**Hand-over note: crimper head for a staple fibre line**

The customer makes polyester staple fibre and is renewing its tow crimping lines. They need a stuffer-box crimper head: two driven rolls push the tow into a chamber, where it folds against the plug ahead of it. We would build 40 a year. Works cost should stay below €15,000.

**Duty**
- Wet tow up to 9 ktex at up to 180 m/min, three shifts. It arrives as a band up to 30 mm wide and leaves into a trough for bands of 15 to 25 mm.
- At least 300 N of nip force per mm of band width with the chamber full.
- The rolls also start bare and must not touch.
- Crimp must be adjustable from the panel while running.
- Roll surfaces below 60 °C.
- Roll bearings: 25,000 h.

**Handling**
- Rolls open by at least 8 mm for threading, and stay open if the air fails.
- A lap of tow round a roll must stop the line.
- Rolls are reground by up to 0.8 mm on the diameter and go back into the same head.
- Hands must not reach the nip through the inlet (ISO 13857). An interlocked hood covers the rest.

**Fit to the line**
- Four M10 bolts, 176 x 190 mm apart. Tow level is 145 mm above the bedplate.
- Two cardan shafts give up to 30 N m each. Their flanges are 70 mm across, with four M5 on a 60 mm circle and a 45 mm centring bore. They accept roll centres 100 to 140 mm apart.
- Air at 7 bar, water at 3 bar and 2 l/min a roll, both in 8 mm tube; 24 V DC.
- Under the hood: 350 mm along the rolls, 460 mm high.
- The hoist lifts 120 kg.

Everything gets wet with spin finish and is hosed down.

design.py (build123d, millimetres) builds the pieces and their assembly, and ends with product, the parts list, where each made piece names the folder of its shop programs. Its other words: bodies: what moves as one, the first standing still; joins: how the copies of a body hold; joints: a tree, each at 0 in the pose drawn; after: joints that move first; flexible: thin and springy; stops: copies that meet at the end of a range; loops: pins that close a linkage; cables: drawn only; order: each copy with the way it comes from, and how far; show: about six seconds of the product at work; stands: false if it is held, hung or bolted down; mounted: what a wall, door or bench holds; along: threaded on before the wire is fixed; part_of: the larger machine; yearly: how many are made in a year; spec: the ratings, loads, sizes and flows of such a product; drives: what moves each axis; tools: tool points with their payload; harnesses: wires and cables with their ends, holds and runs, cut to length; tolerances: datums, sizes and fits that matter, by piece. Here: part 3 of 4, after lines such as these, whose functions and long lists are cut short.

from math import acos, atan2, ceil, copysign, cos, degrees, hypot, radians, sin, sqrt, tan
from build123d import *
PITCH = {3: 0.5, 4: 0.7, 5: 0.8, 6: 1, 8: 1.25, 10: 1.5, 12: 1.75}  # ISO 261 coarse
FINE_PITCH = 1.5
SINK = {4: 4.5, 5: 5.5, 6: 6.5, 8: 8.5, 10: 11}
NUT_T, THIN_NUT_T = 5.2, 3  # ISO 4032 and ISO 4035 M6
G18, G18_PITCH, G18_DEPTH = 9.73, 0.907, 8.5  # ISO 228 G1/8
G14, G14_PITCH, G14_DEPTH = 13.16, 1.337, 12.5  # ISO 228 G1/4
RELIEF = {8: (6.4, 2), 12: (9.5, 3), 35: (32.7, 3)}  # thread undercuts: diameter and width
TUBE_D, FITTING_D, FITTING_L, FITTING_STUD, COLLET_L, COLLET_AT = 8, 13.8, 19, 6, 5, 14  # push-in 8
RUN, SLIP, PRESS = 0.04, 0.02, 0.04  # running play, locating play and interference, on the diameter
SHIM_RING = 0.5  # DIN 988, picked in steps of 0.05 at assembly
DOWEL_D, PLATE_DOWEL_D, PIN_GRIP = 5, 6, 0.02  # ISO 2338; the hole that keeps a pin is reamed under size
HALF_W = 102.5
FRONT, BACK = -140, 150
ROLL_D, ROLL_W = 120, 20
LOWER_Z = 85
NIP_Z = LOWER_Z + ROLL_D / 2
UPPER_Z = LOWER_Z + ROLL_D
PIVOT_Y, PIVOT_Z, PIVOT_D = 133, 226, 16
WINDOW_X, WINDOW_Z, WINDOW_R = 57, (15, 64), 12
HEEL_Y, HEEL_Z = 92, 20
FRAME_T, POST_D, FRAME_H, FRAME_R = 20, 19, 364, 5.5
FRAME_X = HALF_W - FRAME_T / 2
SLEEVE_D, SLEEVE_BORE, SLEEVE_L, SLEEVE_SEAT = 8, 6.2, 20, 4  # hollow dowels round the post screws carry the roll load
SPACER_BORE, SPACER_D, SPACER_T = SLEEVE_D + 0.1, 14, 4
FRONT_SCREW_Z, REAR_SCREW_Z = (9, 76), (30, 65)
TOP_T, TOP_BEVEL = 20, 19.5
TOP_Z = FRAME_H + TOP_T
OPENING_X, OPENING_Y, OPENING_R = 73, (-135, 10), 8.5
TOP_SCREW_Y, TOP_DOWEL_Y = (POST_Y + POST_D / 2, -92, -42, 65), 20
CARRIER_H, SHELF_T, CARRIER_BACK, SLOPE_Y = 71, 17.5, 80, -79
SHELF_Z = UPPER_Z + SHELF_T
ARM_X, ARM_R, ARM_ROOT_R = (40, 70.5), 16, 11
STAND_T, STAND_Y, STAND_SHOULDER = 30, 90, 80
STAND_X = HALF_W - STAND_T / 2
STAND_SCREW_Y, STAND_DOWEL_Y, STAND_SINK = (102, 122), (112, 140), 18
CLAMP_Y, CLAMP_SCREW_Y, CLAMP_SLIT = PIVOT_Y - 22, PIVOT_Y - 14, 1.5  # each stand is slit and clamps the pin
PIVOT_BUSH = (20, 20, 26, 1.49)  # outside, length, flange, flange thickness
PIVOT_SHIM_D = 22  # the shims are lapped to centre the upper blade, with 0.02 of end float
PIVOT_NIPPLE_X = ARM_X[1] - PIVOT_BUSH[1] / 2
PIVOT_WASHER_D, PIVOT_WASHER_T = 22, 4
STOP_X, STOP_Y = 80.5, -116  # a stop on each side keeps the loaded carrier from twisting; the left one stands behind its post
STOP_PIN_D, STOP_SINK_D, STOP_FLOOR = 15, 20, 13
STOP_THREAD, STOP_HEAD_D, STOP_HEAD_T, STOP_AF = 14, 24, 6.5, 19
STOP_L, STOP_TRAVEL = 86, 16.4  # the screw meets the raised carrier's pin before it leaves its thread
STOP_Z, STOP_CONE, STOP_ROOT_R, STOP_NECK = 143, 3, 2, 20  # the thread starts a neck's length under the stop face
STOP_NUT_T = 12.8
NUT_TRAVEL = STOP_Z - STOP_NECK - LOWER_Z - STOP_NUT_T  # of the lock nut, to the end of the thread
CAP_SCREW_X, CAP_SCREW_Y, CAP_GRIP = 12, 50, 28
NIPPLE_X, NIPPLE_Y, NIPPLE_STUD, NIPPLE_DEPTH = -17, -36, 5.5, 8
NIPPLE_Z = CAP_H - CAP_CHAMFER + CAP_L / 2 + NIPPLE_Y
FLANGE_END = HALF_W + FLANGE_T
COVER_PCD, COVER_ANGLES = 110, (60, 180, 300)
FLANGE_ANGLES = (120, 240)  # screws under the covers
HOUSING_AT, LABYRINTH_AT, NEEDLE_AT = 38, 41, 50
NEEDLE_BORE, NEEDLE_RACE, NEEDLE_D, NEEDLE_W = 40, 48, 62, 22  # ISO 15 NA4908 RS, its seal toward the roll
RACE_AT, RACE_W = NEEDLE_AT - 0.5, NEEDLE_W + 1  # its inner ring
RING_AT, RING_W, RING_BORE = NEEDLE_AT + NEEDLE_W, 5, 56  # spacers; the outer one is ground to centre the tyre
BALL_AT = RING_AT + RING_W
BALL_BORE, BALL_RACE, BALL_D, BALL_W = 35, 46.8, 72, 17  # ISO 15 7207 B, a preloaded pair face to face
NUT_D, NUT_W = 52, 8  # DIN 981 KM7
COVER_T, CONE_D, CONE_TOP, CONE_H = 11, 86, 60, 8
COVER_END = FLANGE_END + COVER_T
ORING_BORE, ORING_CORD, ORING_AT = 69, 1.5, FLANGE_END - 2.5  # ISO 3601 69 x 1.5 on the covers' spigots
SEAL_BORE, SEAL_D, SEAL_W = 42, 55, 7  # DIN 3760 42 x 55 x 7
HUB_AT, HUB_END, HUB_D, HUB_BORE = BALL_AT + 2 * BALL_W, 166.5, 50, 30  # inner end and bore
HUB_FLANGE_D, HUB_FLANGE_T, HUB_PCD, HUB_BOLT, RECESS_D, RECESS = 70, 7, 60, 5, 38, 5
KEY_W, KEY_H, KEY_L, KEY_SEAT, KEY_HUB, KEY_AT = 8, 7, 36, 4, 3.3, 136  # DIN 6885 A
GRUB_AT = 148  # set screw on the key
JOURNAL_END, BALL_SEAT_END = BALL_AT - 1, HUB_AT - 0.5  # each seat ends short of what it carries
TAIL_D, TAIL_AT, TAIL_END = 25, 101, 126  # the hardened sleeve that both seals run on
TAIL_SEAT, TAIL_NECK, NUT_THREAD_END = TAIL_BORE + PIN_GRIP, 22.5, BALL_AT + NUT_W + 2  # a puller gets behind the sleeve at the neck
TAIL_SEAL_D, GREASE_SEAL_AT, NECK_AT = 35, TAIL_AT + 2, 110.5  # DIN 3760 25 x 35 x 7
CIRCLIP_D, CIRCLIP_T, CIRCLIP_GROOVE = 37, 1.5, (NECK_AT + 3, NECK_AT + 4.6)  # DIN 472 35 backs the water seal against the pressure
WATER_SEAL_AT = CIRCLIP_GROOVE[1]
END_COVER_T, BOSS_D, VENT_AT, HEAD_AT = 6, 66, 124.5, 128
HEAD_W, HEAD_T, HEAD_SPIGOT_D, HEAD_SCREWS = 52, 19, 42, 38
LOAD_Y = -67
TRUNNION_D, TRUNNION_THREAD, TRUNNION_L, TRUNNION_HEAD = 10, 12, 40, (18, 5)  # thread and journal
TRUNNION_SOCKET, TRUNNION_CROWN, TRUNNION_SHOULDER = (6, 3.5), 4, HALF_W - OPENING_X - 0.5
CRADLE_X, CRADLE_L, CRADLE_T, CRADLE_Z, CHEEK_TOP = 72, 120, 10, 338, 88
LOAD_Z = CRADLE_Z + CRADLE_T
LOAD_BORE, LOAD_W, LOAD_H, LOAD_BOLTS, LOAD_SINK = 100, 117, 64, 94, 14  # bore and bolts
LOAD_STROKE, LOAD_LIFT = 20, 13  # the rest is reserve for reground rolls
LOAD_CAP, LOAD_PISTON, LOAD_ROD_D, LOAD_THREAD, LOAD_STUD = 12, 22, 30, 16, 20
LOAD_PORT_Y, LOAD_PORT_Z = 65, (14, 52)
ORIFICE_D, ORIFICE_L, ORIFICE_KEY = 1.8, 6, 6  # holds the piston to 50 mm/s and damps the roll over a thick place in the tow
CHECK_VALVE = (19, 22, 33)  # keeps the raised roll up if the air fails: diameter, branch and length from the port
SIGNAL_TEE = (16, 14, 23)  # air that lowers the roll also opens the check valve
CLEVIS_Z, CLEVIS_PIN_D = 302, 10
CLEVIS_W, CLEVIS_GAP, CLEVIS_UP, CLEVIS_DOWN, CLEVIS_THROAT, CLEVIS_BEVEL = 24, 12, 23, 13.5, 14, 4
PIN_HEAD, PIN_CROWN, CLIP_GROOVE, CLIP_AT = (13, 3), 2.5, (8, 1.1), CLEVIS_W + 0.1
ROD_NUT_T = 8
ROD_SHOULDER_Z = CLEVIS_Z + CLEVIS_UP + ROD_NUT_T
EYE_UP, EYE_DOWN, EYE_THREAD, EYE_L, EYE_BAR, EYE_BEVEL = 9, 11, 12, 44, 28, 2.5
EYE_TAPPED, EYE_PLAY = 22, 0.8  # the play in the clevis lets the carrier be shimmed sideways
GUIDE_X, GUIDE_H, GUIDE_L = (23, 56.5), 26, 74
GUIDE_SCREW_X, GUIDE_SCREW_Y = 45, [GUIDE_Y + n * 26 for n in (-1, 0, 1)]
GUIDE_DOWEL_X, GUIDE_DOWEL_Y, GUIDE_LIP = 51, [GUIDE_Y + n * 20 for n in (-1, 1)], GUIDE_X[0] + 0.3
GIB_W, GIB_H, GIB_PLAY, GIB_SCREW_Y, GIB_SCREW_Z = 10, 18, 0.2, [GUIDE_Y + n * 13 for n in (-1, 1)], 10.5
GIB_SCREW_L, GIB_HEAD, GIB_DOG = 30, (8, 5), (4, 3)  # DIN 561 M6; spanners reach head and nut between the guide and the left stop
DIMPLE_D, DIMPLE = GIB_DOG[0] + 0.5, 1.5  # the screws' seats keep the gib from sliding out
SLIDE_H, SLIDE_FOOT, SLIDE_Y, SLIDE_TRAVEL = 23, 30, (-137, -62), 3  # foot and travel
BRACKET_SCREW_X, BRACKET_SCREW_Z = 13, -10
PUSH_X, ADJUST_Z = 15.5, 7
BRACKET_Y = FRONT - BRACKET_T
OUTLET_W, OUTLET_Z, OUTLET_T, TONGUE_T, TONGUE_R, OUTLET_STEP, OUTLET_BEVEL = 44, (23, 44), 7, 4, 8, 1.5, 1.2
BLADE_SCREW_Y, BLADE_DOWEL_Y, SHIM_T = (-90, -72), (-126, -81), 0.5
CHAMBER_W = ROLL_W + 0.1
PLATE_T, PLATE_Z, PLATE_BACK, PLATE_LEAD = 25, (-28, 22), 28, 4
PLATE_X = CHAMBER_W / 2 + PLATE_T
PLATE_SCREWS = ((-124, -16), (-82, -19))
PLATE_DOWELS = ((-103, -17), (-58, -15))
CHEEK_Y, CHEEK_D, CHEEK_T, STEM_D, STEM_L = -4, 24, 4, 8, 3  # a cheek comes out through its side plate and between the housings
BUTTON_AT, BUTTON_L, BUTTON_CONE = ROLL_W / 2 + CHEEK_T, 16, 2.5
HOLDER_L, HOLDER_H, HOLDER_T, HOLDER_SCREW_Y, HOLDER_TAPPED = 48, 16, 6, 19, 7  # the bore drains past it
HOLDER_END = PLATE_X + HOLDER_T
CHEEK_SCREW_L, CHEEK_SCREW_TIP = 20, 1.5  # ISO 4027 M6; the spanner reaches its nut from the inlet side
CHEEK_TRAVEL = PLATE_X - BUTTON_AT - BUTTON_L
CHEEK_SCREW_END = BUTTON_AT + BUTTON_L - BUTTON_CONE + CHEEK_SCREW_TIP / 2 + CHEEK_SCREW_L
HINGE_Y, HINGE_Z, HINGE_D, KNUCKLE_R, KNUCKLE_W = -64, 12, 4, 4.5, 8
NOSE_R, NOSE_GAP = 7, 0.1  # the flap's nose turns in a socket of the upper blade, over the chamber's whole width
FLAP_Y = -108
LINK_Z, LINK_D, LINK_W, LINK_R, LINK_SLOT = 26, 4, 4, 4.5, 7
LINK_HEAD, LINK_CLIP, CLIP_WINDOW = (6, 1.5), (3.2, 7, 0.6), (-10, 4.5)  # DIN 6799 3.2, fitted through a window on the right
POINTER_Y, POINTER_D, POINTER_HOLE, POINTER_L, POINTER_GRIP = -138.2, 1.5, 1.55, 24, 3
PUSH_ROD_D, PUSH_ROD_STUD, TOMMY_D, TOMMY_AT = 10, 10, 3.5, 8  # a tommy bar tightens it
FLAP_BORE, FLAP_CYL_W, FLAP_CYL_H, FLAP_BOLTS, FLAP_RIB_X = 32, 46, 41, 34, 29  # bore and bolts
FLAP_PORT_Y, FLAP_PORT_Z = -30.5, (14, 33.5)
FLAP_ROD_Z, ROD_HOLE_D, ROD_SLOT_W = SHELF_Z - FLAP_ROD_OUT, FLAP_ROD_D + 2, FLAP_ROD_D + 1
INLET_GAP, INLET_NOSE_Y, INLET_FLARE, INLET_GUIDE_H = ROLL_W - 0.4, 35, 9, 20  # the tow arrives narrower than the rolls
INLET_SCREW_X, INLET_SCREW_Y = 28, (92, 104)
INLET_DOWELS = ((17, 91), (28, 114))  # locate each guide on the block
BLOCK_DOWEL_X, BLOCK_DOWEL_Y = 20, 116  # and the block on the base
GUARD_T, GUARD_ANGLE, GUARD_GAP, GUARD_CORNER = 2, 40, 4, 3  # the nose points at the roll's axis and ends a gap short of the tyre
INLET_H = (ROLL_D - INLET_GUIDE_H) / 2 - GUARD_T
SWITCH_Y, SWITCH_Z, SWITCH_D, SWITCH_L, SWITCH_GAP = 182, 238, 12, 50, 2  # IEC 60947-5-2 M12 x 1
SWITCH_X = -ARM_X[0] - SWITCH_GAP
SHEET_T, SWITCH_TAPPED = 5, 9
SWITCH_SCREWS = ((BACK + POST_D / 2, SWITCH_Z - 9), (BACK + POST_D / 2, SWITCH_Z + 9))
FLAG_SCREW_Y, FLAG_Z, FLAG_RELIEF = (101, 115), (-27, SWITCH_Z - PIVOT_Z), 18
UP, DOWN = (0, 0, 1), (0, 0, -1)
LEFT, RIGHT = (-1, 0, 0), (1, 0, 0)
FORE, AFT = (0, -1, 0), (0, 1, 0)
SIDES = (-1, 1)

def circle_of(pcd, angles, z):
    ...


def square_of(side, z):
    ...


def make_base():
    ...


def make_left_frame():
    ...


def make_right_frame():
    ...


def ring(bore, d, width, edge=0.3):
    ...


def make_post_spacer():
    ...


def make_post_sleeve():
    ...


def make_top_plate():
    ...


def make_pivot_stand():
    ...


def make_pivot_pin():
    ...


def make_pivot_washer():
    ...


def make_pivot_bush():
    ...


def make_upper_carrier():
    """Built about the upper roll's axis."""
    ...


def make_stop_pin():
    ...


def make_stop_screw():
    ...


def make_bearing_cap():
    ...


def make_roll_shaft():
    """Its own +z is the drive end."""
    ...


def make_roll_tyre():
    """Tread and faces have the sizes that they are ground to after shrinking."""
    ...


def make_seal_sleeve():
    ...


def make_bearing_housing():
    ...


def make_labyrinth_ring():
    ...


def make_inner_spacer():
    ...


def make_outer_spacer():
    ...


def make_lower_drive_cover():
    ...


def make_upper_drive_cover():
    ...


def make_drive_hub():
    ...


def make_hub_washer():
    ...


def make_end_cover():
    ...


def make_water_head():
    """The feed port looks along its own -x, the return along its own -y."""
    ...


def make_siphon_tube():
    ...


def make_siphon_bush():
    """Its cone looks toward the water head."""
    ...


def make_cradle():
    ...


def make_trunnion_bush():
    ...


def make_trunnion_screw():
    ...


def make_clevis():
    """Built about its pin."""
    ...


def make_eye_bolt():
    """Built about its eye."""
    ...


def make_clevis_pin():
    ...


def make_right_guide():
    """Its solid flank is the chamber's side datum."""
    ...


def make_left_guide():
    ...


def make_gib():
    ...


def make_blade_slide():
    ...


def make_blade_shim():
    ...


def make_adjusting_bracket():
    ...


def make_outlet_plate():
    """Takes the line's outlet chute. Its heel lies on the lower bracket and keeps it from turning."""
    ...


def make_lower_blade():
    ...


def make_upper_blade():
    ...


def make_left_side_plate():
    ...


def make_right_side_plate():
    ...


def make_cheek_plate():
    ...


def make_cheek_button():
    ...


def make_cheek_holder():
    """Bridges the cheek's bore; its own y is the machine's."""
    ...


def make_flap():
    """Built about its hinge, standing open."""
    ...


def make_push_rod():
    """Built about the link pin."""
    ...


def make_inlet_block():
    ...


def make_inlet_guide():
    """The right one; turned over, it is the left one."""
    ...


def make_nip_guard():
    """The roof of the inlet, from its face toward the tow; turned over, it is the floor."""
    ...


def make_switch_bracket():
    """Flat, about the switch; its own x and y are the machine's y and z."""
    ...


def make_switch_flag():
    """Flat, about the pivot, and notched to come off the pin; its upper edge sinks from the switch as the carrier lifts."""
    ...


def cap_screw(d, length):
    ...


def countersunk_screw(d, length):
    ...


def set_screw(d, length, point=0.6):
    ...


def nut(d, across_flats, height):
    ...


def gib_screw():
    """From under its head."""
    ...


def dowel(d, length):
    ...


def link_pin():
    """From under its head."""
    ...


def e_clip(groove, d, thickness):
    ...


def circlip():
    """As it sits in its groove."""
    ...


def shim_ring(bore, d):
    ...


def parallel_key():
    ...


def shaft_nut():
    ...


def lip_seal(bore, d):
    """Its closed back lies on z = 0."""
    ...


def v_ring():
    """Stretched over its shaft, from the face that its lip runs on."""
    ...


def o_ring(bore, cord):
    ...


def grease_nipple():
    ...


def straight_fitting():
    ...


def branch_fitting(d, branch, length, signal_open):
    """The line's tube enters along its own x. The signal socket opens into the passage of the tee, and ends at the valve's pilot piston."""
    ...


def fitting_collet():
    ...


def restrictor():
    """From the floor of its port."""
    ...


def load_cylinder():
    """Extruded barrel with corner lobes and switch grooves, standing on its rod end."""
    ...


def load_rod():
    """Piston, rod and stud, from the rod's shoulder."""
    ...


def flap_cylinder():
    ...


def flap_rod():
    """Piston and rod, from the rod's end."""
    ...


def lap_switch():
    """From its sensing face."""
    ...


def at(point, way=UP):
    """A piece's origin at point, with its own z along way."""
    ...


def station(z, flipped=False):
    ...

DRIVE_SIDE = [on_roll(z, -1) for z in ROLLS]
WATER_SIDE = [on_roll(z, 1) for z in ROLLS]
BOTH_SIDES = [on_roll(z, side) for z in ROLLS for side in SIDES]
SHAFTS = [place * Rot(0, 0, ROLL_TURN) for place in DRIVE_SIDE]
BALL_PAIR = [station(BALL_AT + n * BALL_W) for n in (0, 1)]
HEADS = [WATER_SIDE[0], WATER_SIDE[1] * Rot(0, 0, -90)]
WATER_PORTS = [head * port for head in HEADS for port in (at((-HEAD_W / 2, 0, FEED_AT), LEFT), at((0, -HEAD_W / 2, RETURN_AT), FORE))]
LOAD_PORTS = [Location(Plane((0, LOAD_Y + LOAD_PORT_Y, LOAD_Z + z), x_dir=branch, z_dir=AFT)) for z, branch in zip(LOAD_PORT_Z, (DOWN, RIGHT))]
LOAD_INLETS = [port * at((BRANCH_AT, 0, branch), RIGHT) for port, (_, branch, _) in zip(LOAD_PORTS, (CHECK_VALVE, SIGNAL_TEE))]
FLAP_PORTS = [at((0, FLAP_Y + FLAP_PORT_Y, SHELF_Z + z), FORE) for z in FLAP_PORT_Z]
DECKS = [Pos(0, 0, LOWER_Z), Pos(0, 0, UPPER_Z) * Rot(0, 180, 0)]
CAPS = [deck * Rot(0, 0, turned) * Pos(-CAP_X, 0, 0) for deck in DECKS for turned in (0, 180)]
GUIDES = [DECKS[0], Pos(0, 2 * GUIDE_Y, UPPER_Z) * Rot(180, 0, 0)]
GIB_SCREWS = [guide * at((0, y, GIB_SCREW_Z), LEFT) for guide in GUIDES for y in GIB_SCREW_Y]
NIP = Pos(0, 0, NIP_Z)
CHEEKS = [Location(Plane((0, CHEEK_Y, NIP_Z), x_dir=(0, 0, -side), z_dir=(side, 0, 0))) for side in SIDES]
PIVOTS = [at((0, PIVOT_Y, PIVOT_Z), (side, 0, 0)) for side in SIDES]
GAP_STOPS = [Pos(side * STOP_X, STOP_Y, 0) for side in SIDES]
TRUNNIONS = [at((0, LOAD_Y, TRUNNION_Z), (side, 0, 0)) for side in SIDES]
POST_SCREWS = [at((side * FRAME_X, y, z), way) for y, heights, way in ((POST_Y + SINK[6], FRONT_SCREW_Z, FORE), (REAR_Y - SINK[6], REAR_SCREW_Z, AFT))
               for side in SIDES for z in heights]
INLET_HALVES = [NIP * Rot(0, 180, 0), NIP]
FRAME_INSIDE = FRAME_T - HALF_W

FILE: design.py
if __name__ == "__main__":
    m5x12, m6x16, m6x25, m6x30, m6x40, m8x20, m8x60 = (cap_screw(*size) for size in ((5, 12), (6, 16), (6, 25), (6, 30), (6, 40), (8, 20), (8, 60)))
    pin5x12, pin5x20 = dowel(DOWEL_D, 12), dowel(DOWEL_D, 20)
    small_fitting, collet, tail_seal = straight_fitting(), fitting_collet(), lip_seal(TAIL_D, TAIL_SEAL_D)

    def each(piece, places, spots=(Location(),)):
        return [place * spot * piece for place in places for spot in spots]

    assembly = Compound(children=[
        Location() * make_base(),  # Base-1
        Pos(-FRAME_X, 0, 0) * make_left_frame(),  # Left frame-1
        Pos(FRAME_X, 0, 0) * make_right_frame(),  # Right frame-1
        *each(make_post_spacer(), [at((s * FRAME_X, FRONT, z), FORE) for s in SIDES for z in FRONT_SCREW_Z]),  # Post spacer
        *each(make_post_sleeve(), POST_SCREWS, [station(SINK[6] - POST_D - SPACER_T - SLEEVE_SEAT)]),  # Post sleeve
        *each(m6x30, POST_SCREWS),  # Post screw
        Pos(0, 0, FRAME_H) * make_top_plate(),  # Top plate-1
        *each(m8x20, [Pos(s * FRAME_X, y, TOP_Z - SINK[8]) for s in SIDES for y in TOP_SCREW_Y]),  # Top screw
        *each(pin5x20, [Pos(s * FRAME_X, TOP_DOWEL_Y, FRAME_H - 10) for s in SIDES]),  # Top dowel

        *each(make_pivot_stand(), [Pos(s * STAND_X, 0, LOWER_Z) for s in SIDES]),  # Pivot stand
        *each(m8x60, [at((s * STAND_X, y, HEEL_Z + STAND_SINK), DOWN) for s in SIDES for y in STAND_SCREW_Y]),  # Stand screw
        *each(pin5x20, [Pos(s * STAND_X, y, LOWER_Z - 10) for s in SIDES for y in STAND_DOWEL_Y]),  # Stand dowel
        PIVOTS[0] * make_pivot_pin(),  # Pivot pin-1
        *each(cap_screw(6, 20), [Pos(s * STAND_X, CLAMP_SCREW_Y, PIVOT_Z + ARM_R - SINK[6]) for s in SIDES]),  # Clamp screw
        *each(make_pivot_washer(), PIVOTS, [station(HALF_W)]),  # Pivot washer
        *each(m8x20, PIVOTS, [station(HALF_W + PIVOT_WASHER_T)]),  # Pivot screw
        *each(make_pivot_bush(), PIVOTS, [station(ARM_X[1])]),  # Pivot bush
        *each(shim_ring(PIVOT_D, PIVOT_SHIM_D), PIVOTS, [station(HALF_W - STAND_T - SHIM_RING)]),  # Pivot shim
        Pos(0, 0, UPPER_Z) * make_upper_carrier(),  # Upper carrier-1
        *each(grease_nipple(), [Pos(s * PIVOT_NIPPLE_X, PIVOT_Y, PIVOT_Z + ARM_R) for s in SIDES]),  # Pivot nipple
        *each(make_stop_pin(), GAP_STOPS, [station(STOP_Z)]),  # Stop pin
        *each(cap_screw(8, 25), GAP_STOPS, [station(UPPER_Z + STOP_FLOOR)]),  # Stop pin screw
        *each(make_stop_screw(), GAP_STOPS, [station(STOP_Z)]),  # Stop screw
        *each(nut(STOP_THREAD, 21, STOP_NUT_T), GAP_STOPS, [station(LOWER_Z)]),  # Stop nut

        *each(make_bearing_cap(), CAPS),  # Bearing cap
        *each(m6x40, CAPS, [Pos(i * CAP_SCREW_X, j * CAP_SCREW_Y, CAP_GRIP) for i in SIDES for j in SIDES]),  # Cap screw
        *each(pin5x20, CAPS, [Pos(0, j * CAP_SCREW_Y, -10) for j in SIDES]),  # Cap dowel
        *each(grease_nipple(), CAPS, [at((NIPPLE_X, NIPPLE_Y, NIPPLE_Z), (0, -1, 1))]),  # Grease nipple
        *each(make_roll_shaft(), SHAFTS),  # Roll shaft
        *each(make_roll_tyre(), SHAFTS),  # Roll tyre
        *each(make_seal_sleeve(), WATER_SIDE),  # Seal sleeve
        *each(make_siphon_bush(), SHAFTS),  # Siphon bush
        *each(v_ring(), BOTH_SIDES, [station(HOUSING_AT)]),  # V-ring
        *each(make_bearing_housing(), BOTH_SIDES),  # Bearing housing
        *each(m6x16, BOTH_SIDES, [Pos(p) for p in circle_of(COVER_PCD, FLANGE_ANGLES, FLANGE_END - SINK[6])]),  # Housing screw
        *each(make_labyrinth_ring(), BOTH_SIDES, [station(LABYRINTH_AT)]),  # Labyrinth ring
        *each(ring(NEEDLE_BORE, NEEDLE_RACE, RACE_W), BOTH_SIDES, [station(RACE_AT)]),  # Needle bearing inner ring
        *each(ring(NEEDLE_RACE + RUN, NEEDLE_D, NEEDLE_W), BOTH_SIDES, [station(NEEDLE_AT)]),  # Needle bearing outer ring
        *each(make_inner_spacer(), BOTH_SIDES, [station(RACE_AT + RACE_W)]),  # Inner spacer
        *each(make_outer_spacer(), BOTH_SIDES, [station(RING_AT)]),  # Outer spacer
        *each(ring(BALL_BORE, BALL_RACE, BALL_W), DRIVE_SIDE, BALL_PAIR),  # Ball bearing inner ring
        *each(ring(BALL_RACE + RUN, BALL_D, BALL_W), DRIVE_SIDE, BALL_PAIR),  # Ball bearing outer ring
        *each(shim_ring(RING_BORE, BALL_D), DRIVE_SIDE, [station(HUB_AT)]),  # Bearing shim
        DRIVE_SIDE[0] * make_lower_drive_cover(),  # Lower drive cover-1
        DRIVE_SIDE[1] * make_upper_drive_cover(),  # Upper drive cover-1
        *each(o_ring(ORING_BORE, ORING_CORD), BOTH_SIDES, [station(ORING_AT)]),  # Cover O-ring
        *each(m6x16, DRIVE_SIDE, [Pos(p) for p in circle_of(COVER_PCD, COVER_ANGLES, COVER_END - SINK[6])]),  # Drive cover screw
        *each(lip_seal(SEAL_BORE, SEAL_D), DRIVE_SIDE, [station(COVER_END + CONE_H, flipped=True)]),  # Hub seal
        *each(parallel_key(), SHAFTS, [Pos(HUB_BORE / 2 - KEY_SEAT, 0, KEY_AT)]),  # Key
        *each(make_drive_hub(), SHAFTS),  # Drive hub
        *each(set_screw(6, 6), SHAFTS, [at((HUB_BORE / 2 - KEY_SEAT + KEY_H + 6, 0, GRUB_AT), RIGHT)]),  # Hub set screw
        *each(make_hub_washer(), SHAFTS, [station(HUB_END - RECESS)]),  # Hub washer
        *each(countersunk_screw(8, 25), SHAFTS, [station(HUB_END)]),  # Hub screw
        *each(shaft_nut(), WATER_SIDE, [station(BALL_AT)]),  # Shaft nut
        *each(make_end_cover(), WATER_SIDE),  # End cover
        *each(countersunk_screw(6, 16), WATER_SIDE, [Pos(p) for p in circle_of(COVER_PCD, COVER_ANGLES, FLANGE_END + END_COVER_T)]),  # End cover screw
        *each(tail_seal, WATER_SIDE, [station(GREASE_SEAL_AT)]),  # Grease seal
        *each(tail_seal, WATER_SIDE, [station(WATER_SEAL_AT)]),  # Water seal
        *each(circlip(), WATER_SIDE, [station(WATER_SEAL_AT - CIRCLIP_T)]),  # Seal circlip
        *each(make_water_head(), HEADS),  # Water head
        *each(make_siphon_tube(), HEADS),  # Siphon tube
        *each(cap_screw(4, 20), HEADS, [Pos(p) for p in square_of(HEAD_SCREWS, HEAD_AT + HEAD_T - SINK[4])]),  # Water head screw
        *each(small_fitting, WATER_PORTS),  # Water fitting
        *each(collet, WATER_PORTS),  # Water fitting collet

        Pos(0, LOAD_Y, CRADLE_Z) * make_cradle(),  # Cradle-1
        *each(make_trunnion_bush(), TRUNNIONS, [station(CRADLE_X)]),  # Trunnion bush
        *each(make_trunnion_screw(), TRUNNIONS, [station(HALF_W)]),  # Trunnion screw
        Pos(0, LOAD_Y, LOAD_Z) * load_cylinder(),  # Load cylinder-1
        Pos(0, LOAD_Y, ROD_SHOULDER_Z) * load_rod(),  # Load cylinder rod-1
        *each(cap_screw(10, 60), [Pos(0, LOAD_Y, LOAD_Z)], [Pos(p) for p in square_of(LOAD_BOLTS, LOAD_H - LOAD_SINK)]),  # Load cylinder screw
        *each(restrictor(), LOAD_PORTS, [station(-G14_DEPTH)]),  # Load restrictor
        LOAD_PORTS[0] * branch_fitting(*CHECK_VALVE, signal_open=False),  # Check valve-1
        LOAD_INLETS[0] * collet,  # Check valve collet-1
        LOAD_PORTS[1] * branch_fitting(*SIGNAL_TEE, signal_open=True),  # Load fitting-1
        LOAD_INLETS[1] * collet,  # Load fitting collet-1
        Pos(0, LOAD_Y, CLEVIS_Z + CLEVIS_UP) * nut(LOAD_THREAD, 24, ROD_NUT_T),  # Rod nut-1
        Pos(0, LOAD_Y, CLEVIS_Z) * make_clevis(),  # Clevis-1
        at((-CLEVIS_W / 2, LOAD_Y, CLEVIS_Z), RIGHT) * make_clevis_pin(),  # Clevis pin-1
        at((CLEVIS_W / 2 + 0.15, LOAD_Y, CLEVIS_Z), RIGHT) * e_clip(CLIP_GROOVE[0], 16, 1),  # Clevis clip-1
        Pos(0, LOAD_Y, CLEVIS_Z) * make_eye_bolt(),  # Eye bolt-1
        Pos(0, LOAD_Y, UPPER_Z + CARRIER_H) * nut(EYE_THREAD, 18, 10.8),  # Eye nut-1

        *each(make_left_guide(), GUIDES),  # Left guide
        *each(make_right_guide(), GUIDES),  # Right guide
        *each(m6x30, DECKS, [Pos(s * GUIDE_SCREW_X, y, GUIDE_H - SINK[6]) for s in SIDES for y in GUIDE_SCREW_Y]),  # Guide screw
        *each(pin5x12, DECKS, [Pos(s * GUIDE_DOWEL_X, y, -6) for s in SIDES for y in GUIDE_DOWEL_Y]),  # Guide dowel
        *each(make_gib(), GUIDES),  # Gib
        *each(gib_screw(), GIB_SCREWS, [station(GUIDE_X[0] + GIB_W - DIMPLE + GIB_SCREW_L)]),  # Gib screw
        *each(nut(6, 10, THIN_NUT_T), GIB_SCREWS, [station(GUIDE_X[1])]),  # Gib nut
        *each(make_blade_slide(), DECKS),  # Blade slide
        *each(make_blade_shim(), DECKS, [station(SLIDE_H)]),  # Blade shim
        *each(m6x25, DECKS, [at((0, y, SINK[6]), DOWN) for y in BLADE_SCREW_Y]),  # Blade screw
        *each(pin5x12, DECKS, [Pos(0, y, SLIDE_H - 6) for y in BLADE_DOWEL_Y]),  # Blade dowel
        *each(make_adjusting_bracket(), DECKS, [Pos(0, BRACKET_Y, 0)]),  # Adjusting bracket
        *each(m6x16, DECKS, [at((s * BRACKET_SCREW_X, BRACKET_Y + SINK[6], BRACKET_SCREW_Z), FORE) for s in SIDES]),  # Bracket screw
        *each(m6x25, DECKS, [at((s * PUSH_X, SLIDE_Y[0] - 25, ADJUST_Z), FORE) for s in SIDES]),  # Push screw
        DECKS[0] * at((0, BRACKET_Y - TONGUE_T, ADJUST_Z), FORE) * m6x30,  # Pull screw-1
        DECKS[1] * at((0, BRACKET_Y, ADJUST_Z), FORE) * m6x30,  # Pull screw-2
        DECKS[0] * Pos(0, BRACKET_Y - TONGUE_T, 0) * make_outlet_plate(),  # Outlet plate-1

        NIP * make_lower_blade(),  # Lower blade-1
        NIP * make_upper_blade(),  # Upper blade-1
        NIP * Pos(-CHAMBER_W / 2, 0, 0) * make_left_side_plate(),  # Left side plate-1
        NIP * Pos(CHAMBER_W / 2, 0, 0) * make_right_side_plate(),  # Right side plate-1
        *each(m8x60, [NIP], [at((SINK[8] - PLATE_X, y, z), LEFT) for y, z in PLATE_SCREWS]),  # Side plate screw
        *each(dowel(PLATE_DOWEL_D, 40), [NIP], [at((-20, y, z), RIGHT) for y, z in PLATE_DOWELS]),  # Side plate dowel
        *each(make_cheek_plate(), CHEEKS, [station(ROLL_W / 2)]),  # Cheek plate

        *each(make_cheek_button(), CHEEKS, [station(BUTTON_AT)]),  # Cheek button
        *each(make_cheek_holder(), CHEEKS, [station(PLATE_X)]),  # Cheek holder
        *each(cap_screw(4, 12), CHEEKS, [Pos(0, s * HOLDER_SCREW_Y, HOLDER_END) for s in SIDES]),  # Holder screw
        *each(set_screw(6, CHEEK_SCREW_L, (6 - CHEEK_SCREW_TIP) / 2), CHEEKS, [station(CHEEK_SCREW_END)]),  # Cheek screw
        *each(nut(6, 10, NUT_T), CHEEKS, [station(HOLDER_END)]),  # Cheek nut

        NIP * Pos(0, HINGE_Y, HINGE_Z) * make_flap(),  # Flap-1
        NIP * at((-9, HINGE_Y, HINGE_Z), RIGHT) * dowel(HINGE_D, 18),  # Hinge pin-1
        NIP * Pos(0, POINTER_Y, HINGE_Z + NOSE_R - POINTER_GRIP) * dowel(POINTER_D, POINTER_L),  # Flap pointer-1
        NIP * Pos(0, FLAP_Y, LINK_Z) * make_push_rod(),  # Push rod-1
        NIP * at((-PUSH_ROD_D / 2, FLAP_Y, LINK_Z), RIGHT) * link_pin(),  # Link pin-1
        NIP * Location(Plane((PUSH_ROD_D / 2 + 0.08, FLAP_Y, LINK_Z), x_dir=AFT, z_dir=RIGHT)) * e_clip(*LINK_CLIP),  # Link clip-1
        Pos(0, FLAP_Y, SHELF_Z) * flap_cylinder(),  # Flap cylinder-1
        Pos(0, FLAP_Y, FLAP_ROD_Z) * flap_rod(),  # Flap cylinder rod-1
        *each(cap_screw(5, 45), [Pos(0, FLAP_Y, SHELF_Z)], [Pos(p) for p in square_of(FLAP_BOLTS, FLAP_CYL_H - SINK[5])]),  # Flap cylinder screw
        *each(small_fitting, FLAP_PORTS),  # Flap fitting
        *each(collet, FLAP_PORTS),  # Flap fitting collet

        Pos(0, 0, LOWER_Z) * make_inlet_block(),  # Inlet block-1
        *each(pin5x12, [Pos(s * BLOCK_DOWEL_X, BLOCK_DOWEL_Y, LOWER_Z - 6) for s in SIDES]),  # Inlet block dowel
        *each(pin5x20, [Pos(s * x, y, LOWER_Z + INLET_H - 6) for s in SIDES for x, y in INLET_DOWELS]),  # Inlet guide dowel
        *each(make_inlet_guide(), INLET_HALVES),  # Inlet guide
        *each(make_nip_guard(), INLET_HALVES, [station(INLET_GUIDE_H / 2)]),  # Nip guard
        *each(cap_screw(6, 80), [Pos(s * INLET_SCREW_X, y, NIP_Z + INLET_GUIDE_H / 2 + GUARD_T) for s in SIDES for y in INLET_SCREW_Y]),  # Inlet screw
        Pos(FRAME_INSIDE, SWITCH_Y, SWITCH_Z) * Location(Plane.YZ) * make_switch_bracket(),  # Switch bracket-1
        *each(m5x12, [at((FRAME_INSIDE + SHEET_T, y, z), RIGHT) for y, z in SWITCH_SCREWS]),  # Switch bracket screw
        at((SWITCH_X, SWITCH_Y, SWITCH_Z), LEFT) * lap_switch(),  # Lap switch-1
        *each(nut(SWITCH_D, 18, 6), [at((FRAME_INSIDE, SWITCH_Y, SWITCH_Z), LEFT), at((FRAME_INSIDE + SHEET_T, SWITCH_Y, SWITCH_Z), RIGHT)]),  # Switch nut
        Pos(-ARM_X[0], PIVOT_Y, PIVOT_Z) * Location(Plane.YZ) * make_switch_flag(),  # Switch flag-1
        *each(m5x12, [at((SHEET_T - ARM_X[0], y, PIVOT_Z), RIGHT) for y in FLAG_SCREW_Y]),  # Flag screw
    ])


# ================================================================ product
def made(name, material, finish, **more):
    return {name: {"folder": name.lower().replace(" ", "_"), "material": material, "finish": finish, **more}}


def plated(name, **more):
    return made(name, "steel C45", "#ab9d8c electroless nickel", **more)


def thread(male, d, pitch, start, end):
    return {"male": male, "d": d, "pitch": pitch, "from": start, "to": end}


def stud(d, pitch, z0, z1):
    return [thread(True, d, pitch, (0, 0, z0), (0, 0, z1))]


def nipple_thread():
    run = NIPPLE_DEPTH / sqrt(2)
    return [thread(False, 6, PITCH[6], (NIPPLE_X, NIPPLE_Y, NIPPLE_Z), (NIPPLE_X, NIPPLE_Y + run, NIPPLE_Z - run))]


def pivot_nipple_thread(side):
    top, bore = (PIVOT_Z - UPPER_Z + r for r in (ARM_R, PIVOT_BUSH[0] / 2))
    return thread(False, 6, PITCH[6], (side * PIVOT_NIPPLE_X, PIVOT_Y, top), (side * PIVOT_NIPPLE_X, PIVOT_Y, bore))


def fitting(name, unit, d, pitch):
    return {name: {"bought": unit, "material": "brass C360", "finish": "brass", "threads": stud(d, pitch, 0, -FITTING_STUD)},
            f"{name} collet": {"bought": unit, "material": "acetal (POM)", "finish": "#2f8fe0 plastic"}}


def some(name, count, lot=0):
    """The names of one lot of count copies; lot 0 is the lower roll's and lot 1 the upper's."""
    return [f"{name}-{lot * count + n + 1}" for n in range(count)]


def put(copies, way=None, travel=None):
    step = {"put": [copies] if isinstance(copies, str) else copies}
    return {**step, "from": way, "travel": travel} if way else step


def led_in(copy, *moves):
    """By several straight moves, given as (way, travel) from its place outward."""
    return {"put": [copy], "path": [[round(v * travel, 3) for v in way] for way, travel in moves]}


def group(name, steps, way, travel):
    return [{"group": name, "steps": steps}, put(f"@{name}", way, travel)]


LEVELS = ("lower", "upper")
DRIVE_COVERS = ("Lower drive cover-1", "Upper drive cover-1")
BLADES = ("Lower blade-1", "Upper blade-1")
CARRIERS = ("Base-1", "Upper carrier-1")


def lots(counts, k):
    return [copy for name, count in counts.items() for copy in some(name, count, k)]


def turning(k):
    return lots({"Roll shaft": 1, "Roll tyre": 1, "Seal sleeve": 1, "Siphon bush": 1, "V-ring": 2, "Needle bearing inner ring": 2, "Inner spacer": 2,
                 "Ball bearing inner ring": 2, "Key": 1, "Drive hub": 1, "Hub set screw": 1, "Hub washer": 1, "Hub screw": 1, "Shaft nut": 1}, k)


def on_deck(k):
    return [DRIVE_COVERS[k], *lots({
        "Bearing cap": 2, "Cap screw": 8, "Cap dowel": 4, "Grease nipple": 2, "Bearing housing": 2, "Housing screw": 4, "Labyrinth ring": 2,
        "Needle bearing outer ring": 2, "Outer spacer": 2, "Ball bearing outer ring": 2, "Drive cover screw": 3, "Hub seal": 1, "End cover": 1,
        "End cover screw": 3, "Grease seal": 1, "Water seal": 1, "Water head": 1, "Siphon tube": 1, "Water head screw": 4, "Water fitting": 2,
        "Water fitting collet": 2, "Left guide": 1, "Right guide": 1, "Guide screw": 6, "Guide dowel": 4, "Gib": 1, "Gib screw": 2, "Gib nut": 2,
        "Adjusting bracket": 1, "Bracket screw": 2, "Cover O-ring": 2, "Bearing shim": 1, "Seal circlip": 1}, k)]


def on_slide(k):
    return [BLADES[k], *lots({"Blade slide": 1, "Blade shim": 1, "Blade screw": 2, "Blade dowel": 2, "Pull screw": 1}, k)]


def port_way(port):
    return [round(v, 6) for v in port.z_axis.direction]


def fitting_steps(name, ports, first=0):
    return [put([f"{name}-{first + n + 1}", f"{name} collet-{first + n + 1}"], port_way(port), 10) for n, port in enumerate(ports)]


def roll_steps(k):
    """A roll unit is built aside, laid into its carrier and closed."""
    n, level, free = k + 1, LEVELS[k], (UP, DOWN)[k]
    unit = [put(f"Roll shaft-{n}"), put(f"Roll tyre-{n}", RIGHT, 140), put(f"Seal sleeve-{n}", RIGHT, 30), put(f"Siphon bush-{n}", RIGHT, 140)]
    for end, way in ((2 * k + 1, LEFT), (2 * k + 2, RIGHT)):
        unit += [put(f"V-ring-{end}", way, 130)]
        unit += group(f"bearing unit {end}", [put(f"Bearing housing-{end}"), put(f"Labyrinth ring-{end}", way, 80),
                                             put([f"Needle bearing outer ring-{end}", f"Needle bearing inner ring-{end}"], way, 70)], way, 125)
        unit += [put([f"Inner spacer-{end}", f"Outer spacer-{end}"], way, 90)]
    unit += [put([f"Ball bearing outer ring-{b}", f"Ball bearing inner ring-{b}"], LEFT, 90) for b in (2 * k + 1, 2 * k + 2)]
    unit += [put(f"Shaft nut-{n}", RIGHT, 55), put(f"Key-{n}", list(SHAFTS[k].x_axis.direction), 10)]
    steps = group(f"{level} roll unit", unit, free, 70) + [put(some("Cap dowel", 4, k), free, 15)]
    for c in (2 * k, 2 * k + 1):
        nipple_way = port_way(CAPS[c] * at((0, 0, 0), (0, -1, 1)))
        steps += group(f"cap {c + 1}", [put(f"Bearing cap-{c + 1}"), put(f"Grease nipple-{c + 1}", nipple_way, 10)], free, 70)
    head = [put(f"Water head-{n}"), put(f"Siphon tube-{n}", LEFT, 25), put(f"Water seal-{n}", LEFT, 130), put(f"Seal circlip-{n}", LEFT, 130),
            *fitting_steps("Water fitting", WATER_PORTS[2 * k:2 * k + 2], 2 * k)]
    return steps + [
        put(some("Cap screw", 8, k), free, 55),
        put(some("Housing screw", 2, 2 * k), LEFT, 25), put(some("Housing screw", 2, 2 * k + 1), RIGHT, 25), put(f"Bearing shim-{n}", LEFT, 50),
        *group(f"{level} drive cover", [put(DRIVE_COVERS[k]), put(f"Hub seal-{n}", LEFT, 10),
                                        put(f"Cover O-ring-{2 * k + 1}", RIGHT, 10)], LEFT, 50),
        put(some("Drive cover screw", 3, k), LEFT, 25),
        put(f"Drive hub-{n}", LEFT, 50), put(f"Hub washer-{n}", LEFT, 10), put(f"Hub screw-{n}", LEFT, 30),
        put(f"Hub set screw-{n}", list(SHAFTS[k].x_axis.direction), 10),
        *group(f"{level} end cover", [put(f"End cover-{n}"), put(f"Grease seal-{n}", RIGHT, 30),
                                      put(f"Cover O-ring-{2 * n}", LEFT, 45)], RIGHT, 55),
        put(some("End cover screw", 3, k), RIGHT, 20),
        *group(f"{level} water head", head, RIGHT, 140), put(some("Water head screw", 4, k), RIGHT, 30)]


def slide_steps(k, chamber):
    """Guides first; the slide goes in from the front with its blade and the chamber pieces on it."""
    n, free, seat = k + 1, (UP, DOWN)[k], (DOWN, UP)[k]
    slide = [put(f"Blade slide-{n}"), put(some("Blade dowel", 2, k), free, 10), put(f"Blade shim-{n}", free, 10), put(BLADES[k], free, 10),
             put(some("Blade screw", 2, k), seat, 35), *chamber]
    gib_screws = [step for g in (2 * k + 1, 2 * k + 2)
                  for step in group(f"gib screw {g}", [put(f"Gib screw-{g}"), put(f"Gib nut-{g}", RIGHT, 30)], LEFT, 30)]
    return [put(some("Guide dowel", 4, k), free, 10), put([f"Left guide-{n}", f"Right guide-{n}"], free, 30), put(some("Guide screw", 6, k), free, 40),
            put(f"Gib-{n}", FORE, 80), *group(f"{LEVELS[k]} blade unit", slide, FORE, 170), *gib_screws,
            put(f"Adjusting bracket-{n}", FORE, 20), put(some("Bracket screw", 2, k), FORE, 25),
            *([] if k else [put("Outlet plate-1", FORE, 15)]),
            put([f"Pull screw-{n}", *some("Push screw", 2, k)], FORE, 35)]


def blade_joints(k, on):
    """With its push screws backed off, a blade can be drawn away from its roll."""
    name, z, turns = f"{LEVELS[k]} blade", (LOWER_Z + ADJUST_Z, UPPER_Z - ADJUST_Z)[k], 360 * SLIDE_TRAVEL / PITCH[6]
    pushers = dict(zip(some("push screw", 2, k), (SIDES, SIDES[::-1])[k]))
    # The gib is eased first and clamped again after; a blade goes past 0 only to follow a reground roll
    return [
        {"name": name, "type": "slide", "on": on, "moves": name, "at": (0, FLAP_Y, z), "axis": FORE, "range": [0, SLIDE_TRAVEL],
         "after": {"roll lift": 0, **{screw: turns for screw in pushers}}, "holds_by": [f"Gib-{k + 1}", f"Blade slide-{k + 1}"]},
        *[{"name": screw, "type": "screw", "on": on, "moves": screw, "at": (side * PUSH_X, BRACKET_Y, z), "axis": FORE, "pitch": PITCH[6],
           "range": [0, 360 * (SLIDE_Y[0] - BRACKET_Y) / PITCH[6]], "comes_out": True} for screw, side in pushers.items()]]


def cheek_joints(n, side):
    """A cheek is set against the ends of the rolls by its screw, and the screw is locked by its nut."""
    cheek, screw, lock = (f"{name} {n}" for name in ("cheek", "cheek screw", "cheek nut"))
    line = {"at": (side * PLATE_X, CHEEK_Y, NIP_Z), "axis": (side, 0, 0)}
    backed_off, nut_off = (360 * ceil(length / PITCH[6] + 0.5) for length in (CHEEK_TRAVEL, CHEEK_SCREW_END - HOLDER_END))
    return [
        {"name": cheek, "type": "slide", "on": "lower blade", "moves": cheek, **line, "range": [0, CHEEK_TRAVEL], "after": {screw: backed_off}},
        {"name": screw, "type": "screw", "on": "lower blade", "moves": screw, **line, "pitch": PITCH[6], "range": [0, backed_off],
         "after": {lock: 180}, "holds_by": [f"Cheek nut-{n}", f"Cheek holder-{n}"]},
        {"name": lock, "type": "screw", "on": screw, "moves": lock, **line, "pitch": PITCH[6], "range": [0, nut_off], "comes_out": True}]


def stop_joints(n, side):
    """A stop screw is set with the carrier raised, and locked by its nut. Both are set alike, so that they share the load."""
    screw, lock = f"stop screw {n}", f"stop nut {n}"
    line = {"type": "screw", "at": (side * STOP_X, STOP_Y, LOWER_Z), "axis": UP, "pitch": FINE_PITCH}
    return [
        {"name": f"nip gap {n}", "on": "frame", "moves": screw, **line, "range": [-NUT_TURN, STOP_TURN],
         "after": {"roll lift": LOAD_LIFT, lock: NUT_TURN}, "holds_by": [f"Stop nut-{n}", "Base-1"]},
        {"name": lock, "on": screw, "moves": lock, **line, "range": [0, NUT_TURN]}]  # it ends where the thread runs out


def cheek_steps(n, outward):
    """A cheek and its holder go in from the inlet side, between the housings, with the chamber set."""
    cheek = [put(f"Cheek plate-{n}"), put(f"Cheek button-{n}", outward, 10)]
    holder = [put(f"Cheek holder-{n}"), put(f"Cheek screw-{n}", outward, 15), put(f"Cheek nut-{n}", outward, 15)]
    return [{"group": f"cheek {n}", "steps": cheek}, led_in(f"@cheek {n}", (outward, PLATE_T + 1), (AFT, 200)),
            {"group": f"cheek holder {n}", "steps": holder}, led_in(f"@cheek holder {n}", (outward, 8), (AFT, 200)),
            *[led_in(screw, (outward, 12.2), (way, 200)) for screw, way in zip(some("Holder screw", 2, n - 1), (FORE, AFT))]]


LOWER_CHAMBER = [put(some("Side plate dowel", 2), LEFT, 35), put("Left side plate-1", LEFT, 20), put("Right side plate-1", RIGHT, 20),
                 put(some("Side plate screw", 2), LEFT, 60)]
UPPER_CHAMBER = [{"group": "flap", "steps": [put("Flap-1"), put("Flap pointer-1", UP, 5)]}, led_in("@flap", ((0, -3, -1), 1.5), (DOWN, 30)),
                 put("Hinge pin-1", LEFT, 25)]

SET = {"roll lift": 0, "upper blade": 0}  # the flap works with the nip closed and its blade set
STOP_TURN, NUT_TURN = (round(360 * travel / FINE_PITCH) for travel in (STOP_TRAVEL, NUT_TRAVEL))
LOAD_BAR, FLAP_BAR, WATER_BAR = 7, 6, 3
LOAD_FORCE, FLAP_FORCE = 5490, 480  # N of push; the cylinders pull with 5000 and 360
NIP_FORCE, FLAP_MOMENT = 6500, 20000  # N and N mm that the tow needs
NIP_LOAD = 8700  # N between the rolls with the chamber empty, with the carrier's weight; a full chamber takes 1650 off
ROLL_TORQUE = 36  # N m at each flange: 4 kW at 200 m/min
LOAD_UNIT = "compact air cylinder, double-acting, bore 100, stroke 20, 10 bar"
FLAP_UNIT = "compact air cylinder, double-acting, bore 32, stroke 15, 10 bar"
STRAIGHT_UNIT = "straight push-in fitting G1/8 for tube 8"
NEEDLE_UNIT = "needle roller bearing NA4908 RS 40x62x23, sealed on one side"
BALL_UNIT = "angular contact ball bearing 7207 B 35x72x17, universally matched, light preload"
HARD, STRONG, FREE_CUTTING, BRONZE = "stainless steel 420", "stainless steel 17-4PH", "stainless steel 303", "bronze CuSn12"
GREY = "#a0a298 stainless steel"

product = {
    "name": "Stuffer-box crimper head for fibre tow",
    "yearly": 40,
    "part_of": "tow crimping line",
    "pieces": {
        **plated("Base", threads=[thread(False, STOP_THREAD, FINE_PITCH, (s * STOP_X, STOP_Y, LOWER_Z), (s * STOP_X, STOP_Y, WINDOW_Z[1])) for s in SIDES]),
        **plated("Upper carrier", threads=[thread(False, EYE_THREAD, PITCH[12], (0, LOAD_Y, CARRIER_H), (0, LOAD_Y, CARRIER_H - EYE_TAPPED)),
                                           *map(pivot_nipple_thread, SIDES)]),
        **plated("Top plate", threads=[thread(False, TRUNNION_THREAD, PITCH[12], (s * HALF_W, LOAD_Y, TOP_T / 2), (s * OPENING_X, LOAD_Y, TOP_T / 2)) for s in SIDES]),
        **plated("Left frame"), **plated("Right frame"), **plated("Pivot stand"), **plated("Bearing housing"),
        **plated("Bearing cap", threads=nipple_thread()),
        **plated("Lower drive cover"), **plated("Upper drive cover"), **plated("End cover"), **plated("Drive hub"), **plated("Hub washer"),
        **plated("Cradle"), **plated("Clevis"), **plated("Left guide"), **plated("Right guide"), **plated("Blade slide"),
        **plated("Adjusting bracket"), **plated("Inlet block"), **plated("Stop pin"),
        **plated("Stop screw", threads=stud(STOP_THREAD, FINE_PITCH, -STOP_NECK, -STOP_L)),
        **plated("Eye bolt", threads=stud(EYE_THREAD, PITCH[12], -EYE_DOWN - RELIEF[12][1], -EYE_L)),
        **made("Trunnion screw", STRONG, "stainless steel", threads=stud(TRUNNION_THREAD, PITCH[12], -RELIEF[12][1], -TRUNNION_SHOULDER)),
        **made("Pivot pin", STRONG, "stainless steel"),
        **made("Clevis pin", STRONG, "stainless steel"),
        **made("Roll shaft", STRONG, "stainless steel", threads=stud(BALL_BORE, FINE_PITCH, -JOURNAL_END - RELIEF[BALL_BORE][1], -NUT_THREAD_END)),
        **made("Roll tyre", "stainless steel 440C", "stainless steel"),
        **made("Seal sleeve", "stainless steel 440C", "stainless steel"),
        **made("Siphon bush", "acetal (POM)", "white plastic"),
        **made("Post spacer", FREE_CUTTING, "stainless steel"),
        **made("Pivot washer", FREE_CUTTING, "stainless steel"),
        **made("Inner spacer", FREE_CUTTING, "stainless steel"),
        **made("Outer spacer", FREE_CUTTING, "stainless steel"),
        **made("Cheek button", FREE_CUTTING, "stainless steel"),
        **made("Cheek holder", BRONZE, "bronze", threads=[thread(False, 6, PITCH[6], (0, 0, HOLDER_T), (0, 0, 0))]),
        **made("Push rod", FREE_CUTTING, "stainless steel"),
        **made("Pivot bush", BRONZE, "bronze"),
        **made("Trunnion bush", "bronze CuAl10", "bronze"),
        **made("Labyrinth ring", BRONZE, "bronze"),
        **made("Cheek plate", BRONZE, "bronze"),
        **made("Gib", "brass C360", "brass"),
        **made("Water head", "brass C360", "brass"),
        **made("Siphon tube", "brass C260", "brass"),
        **made("Lower blade", HARD, "blackened steel"),
        **made("Upper blade", HARD, "blackened steel"),
        **made("Flap", HARD, "blackened steel"),
        **made("Left side plate", HARD, GREY),
        **made("Right side plate", HARD, GREY),
        **made("Blade shim", "stainless steel 304", "stainless steel"),
        **made("Outlet plate", "stainless steel 304", "polished stainless steel"),
        **made("Inlet guide", "stainless steel 304", "polished stainless steel"),
        **made("Switch bracket", "stainless steel 304", "stainless steel"),
        **made("Switch flag", "stainless steel 430", "stainless steel"),
        **made("Nip guard", "stainless steel 304", "polished stainless steel"),
        **made("Post sleeve", STRONG, "stainless steel"),
        "Load cylinder": {"bought": LOAD_UNIT, "material": "aluminium 6063-T6", "finish": "aluminium", "grams": 1250,
                          "threads": [thread(False, G14, G14_PITCH, (0, LOAD_PORT_Y, z), (0, LOAD_PORT_Y - G14_DEPTH, z)) for z in LOAD_PORT_Z]},
        "Load cylinder rod": {"bought": LOAD_UNIT, "material": "steel C45", "finish": "chrome", "grams": 700, "threads": stud(LOAD_THREAD, FINE_PITCH, 0, -LOAD_STUD)},
        "Flap cylinder": {"bought": FLAP_UNIT, "material": "aluminium 6063-T6", "finish": "aluminium", "grams": 190,
                          "threads": [thread(False, G18, G18_PITCH, (0, FLAP_PORT_Y, z), (0, FLAP_PORT_Y + G18_DEPTH, z)) for z in FLAP_PORT_Z]},
        "Flap cylinder rod": {"bought": FLAP_UNIT, "material": "steel C45", "finish": "chrome", "grams": 70,
                              "threads": [thread(False, 8, PITCH[8], (0, 0, 0), (0, 0, 13))]},
        "Load restrictor": {"bought": f"screw-in orifice G1/4, bore {ORIFICE_D}", "material": "brass C360", "finish": "brass",
                            "threads": stud(G14, G14_PITCH, ORIFICE_L, 0)},
        **fitting("Check valve", "pilot-operated check valve G1/4, 10 bar, push-in for tube 8, pilot for tube 4", G14, G14_PITCH),
        **fitting("Load fitting", "swivel push-in tee G1/4 for tubes 8 and 4", G14, G14_PITCH),
        **fitting("Flap fitting", STRAIGHT_UNIT, G18, G18_PITCH),
        **fitting("Water fitting", STRAIGHT_UNIT, G18, G18_PITCH),
        # Needles and balls count with the outer rings; the seats are k5 and H7, and are drawn at their nominal sizes
        "Needle bearing inner ring": {"bought": NEEDLE_UNIT, "material": "bearing steel 100Cr6", "finish": "steel", "grams": 100},
        "Needle bearing outer ring": {"bought": NEEDLE_UNIT, "material": "bearing steel 100Cr6", "finish": "steel", "grams": 150},
        "Ball bearing inner ring": {"bought": BALL_UNIT, "material": "bearing steel 100Cr6", "finish": "steel", "grams": 95},
        "Ball bearing outer ring": {"bought": BALL_UNIT, "material": "bearing steel 100Cr6", "finish": "steel", "grams": 190},
        "V-ring": {"bought": "V-ring seal VA-50", "material": "rubber FKM", "finish": "black rubber", "grams": 7},
        "Hub seal": {"bought": "rotary shaft lip seal DIN 3760 42x55x7", "material": "rubber NBR", "finish": "#1f4f8f plastic", "grams": 14},
        "Grease seal": {"bought": "rotary shaft lip seal DIN 3760 25x35x7", "material": "rubber NBR", "finish": "black rubber", "grams": 6},
        "Water seal": {"bought": "rotary shaft pressure lip seal 25x35x7, 10 bar", "material": "rubber FKM", "finish": "black rubber", "grams": 6},
        "Cover O-ring": {"bought": f"ORING {ORING_BORE}x{ORING_CORD}", "material": "rubber NBR", "finish": "black rubber"},
        "Shaft nut": {"bought": "self-locking shaft nut KM7 M35x1.5", "material": "steel C45", "finish": "steel", "grams": 60,
                      "threads": [thread(False, BALL_BORE, FINE_PITCH, (0, 0, 0), (0, 0, NUT_W))]},
        "Seal circlip": {"bought": "circlip DIN 472 35x1.5", "material": "stainless spring steel", "finish": "stainless steel", "flexible": True},
        "Bearing shim": {"bought": "shim ring DIN 988 56x72x0.5", "material": "mild steel S235", "finish": "steel"},
        "Pivot shim": {"bought": "shim ring DIN 988 16x22x0.5", "material": "stainless steel 304", "finish": "stainless steel"},
        "Link pin": {"bought": "hardened headed pin 4x10 with a groove for DIN 6799 3.2", "material": "stainless steel 440C", "finish": "stainless steel"},
        "Cheek screw": {"bought": "cone point set screw ISO 4027 M6x20", "material": "stainless steel 304", "finish": "stainless steel",
                        "threads": stud(6, PITCH[6], 0, (6 - CHEEK_SCREW_TIP) / 2 - CHEEK_SCREW_L)},
        "Gib screw": {"bought": "hexagon set screw with dog point DIN 561 B M6x30", "material": "stainless steel 304", "finish": "stainless steel",
                      "threads": stud(6, PITCH[6], 0, GIB_DOG[1] - GIB_SCREW_L)},
        "Key": {"bought": "parallel key DIN 6885 A 8x7x36", "material": "steel C45", "finish": "steel"},
        **{name: {"bought": "flush grease nipple DIN 3405 A M6", "material": "brass C360", "finish": "brass",
                  "threads": stud(6, PITCH[6], 0, -NIPPLE_STUD)} for name in ("Grease nipple", "Pivot nipple")},
        "Lap switch": {"bought": "inductive proximity sensor M12x1, range 4 mm, 24 V 200 mA PNP, with PUR lead", "material": "brass C360",
                       "finish": "nickel", "grams": 30, "threads": stud(SWITCH_D, 1, 0, SWITCH_L - 3)},
        **{name: {"bought": standard, "finish": "stainless steel"} for standard, names in {
            "ISO4762 M4x12": ["Holder screw"],
            "ISO4762 M4x20": ["Water head screw"],
            "ISO4762 M5x12": ["Switch bracket screw", "Flag screw"],
            "ISO4762 M5x45": ["Flap cylinder screw"],
            "ISO4762 M6x16": ["Housing screw", "Drive cover screw", "Bracket screw"],
            "ISO4762 M6x20": ["Clamp screw"],
            "ISO4762 M6x25": ["Blade screw", "Push screw"],
            "ISO4762 M6x30": ["Post screw", "Guide screw", "Pull screw"],
            "ISO4762 M6x40": ["Cap screw"],
            "ISO4762 M6x80": ["Inlet screw"],
            "ISO4762 M8x20": ["Top screw", "Pivot screw"],
            "ISO4762 M8x25": ["Stop pin screw"],
            "ISO4762 M8x60": ["Stand screw", "Side plate screw"],
            "ISO4762 M10x60": ["Load cylinder screw"],
            "ISO10642 M6x16": ["End cover screw"],
            "ISO10642 M8x25": ["Hub screw"],
            "ISO4026 M6x6": ["Hub set screw"],
            "ISO4035 M6": ["Gib nut"],
            "ISO4032 M6": ["Cheek nut"],
            "ISO4032 M12": ["Eye nut"],
            "ISO4032 M14x1.5": ["Stop nut"],  # with a fine pitch it is ISO 8673
            "ISO4035 M12x1": ["Switch nut"],  # with a fine pitch it is DIN 439 B
            "ISO4035 M16x1.5": ["Rod nut"],  # with a fine pitch it is ISO 8675
            "ISO2338 1.5x24": ["Flap pointer"],
            "ISO2338 4x18": ["Hinge pin"],
            "ISO2338 5x12": ["Blade dowel", "Guide dowel", "Inlet block dowel"],
            "ISO2338 5x20": ["Top dowel", "Stand dowel", "Cap dowel", "Inlet guide dowel"],
            "ISO2338 6x40": ["Side plate dowel"],
            "DIN6799 3.2": ["Link clip"],
            "DIN6799 8": ["Clevis clip"],
        }.items() for name in names},
    },
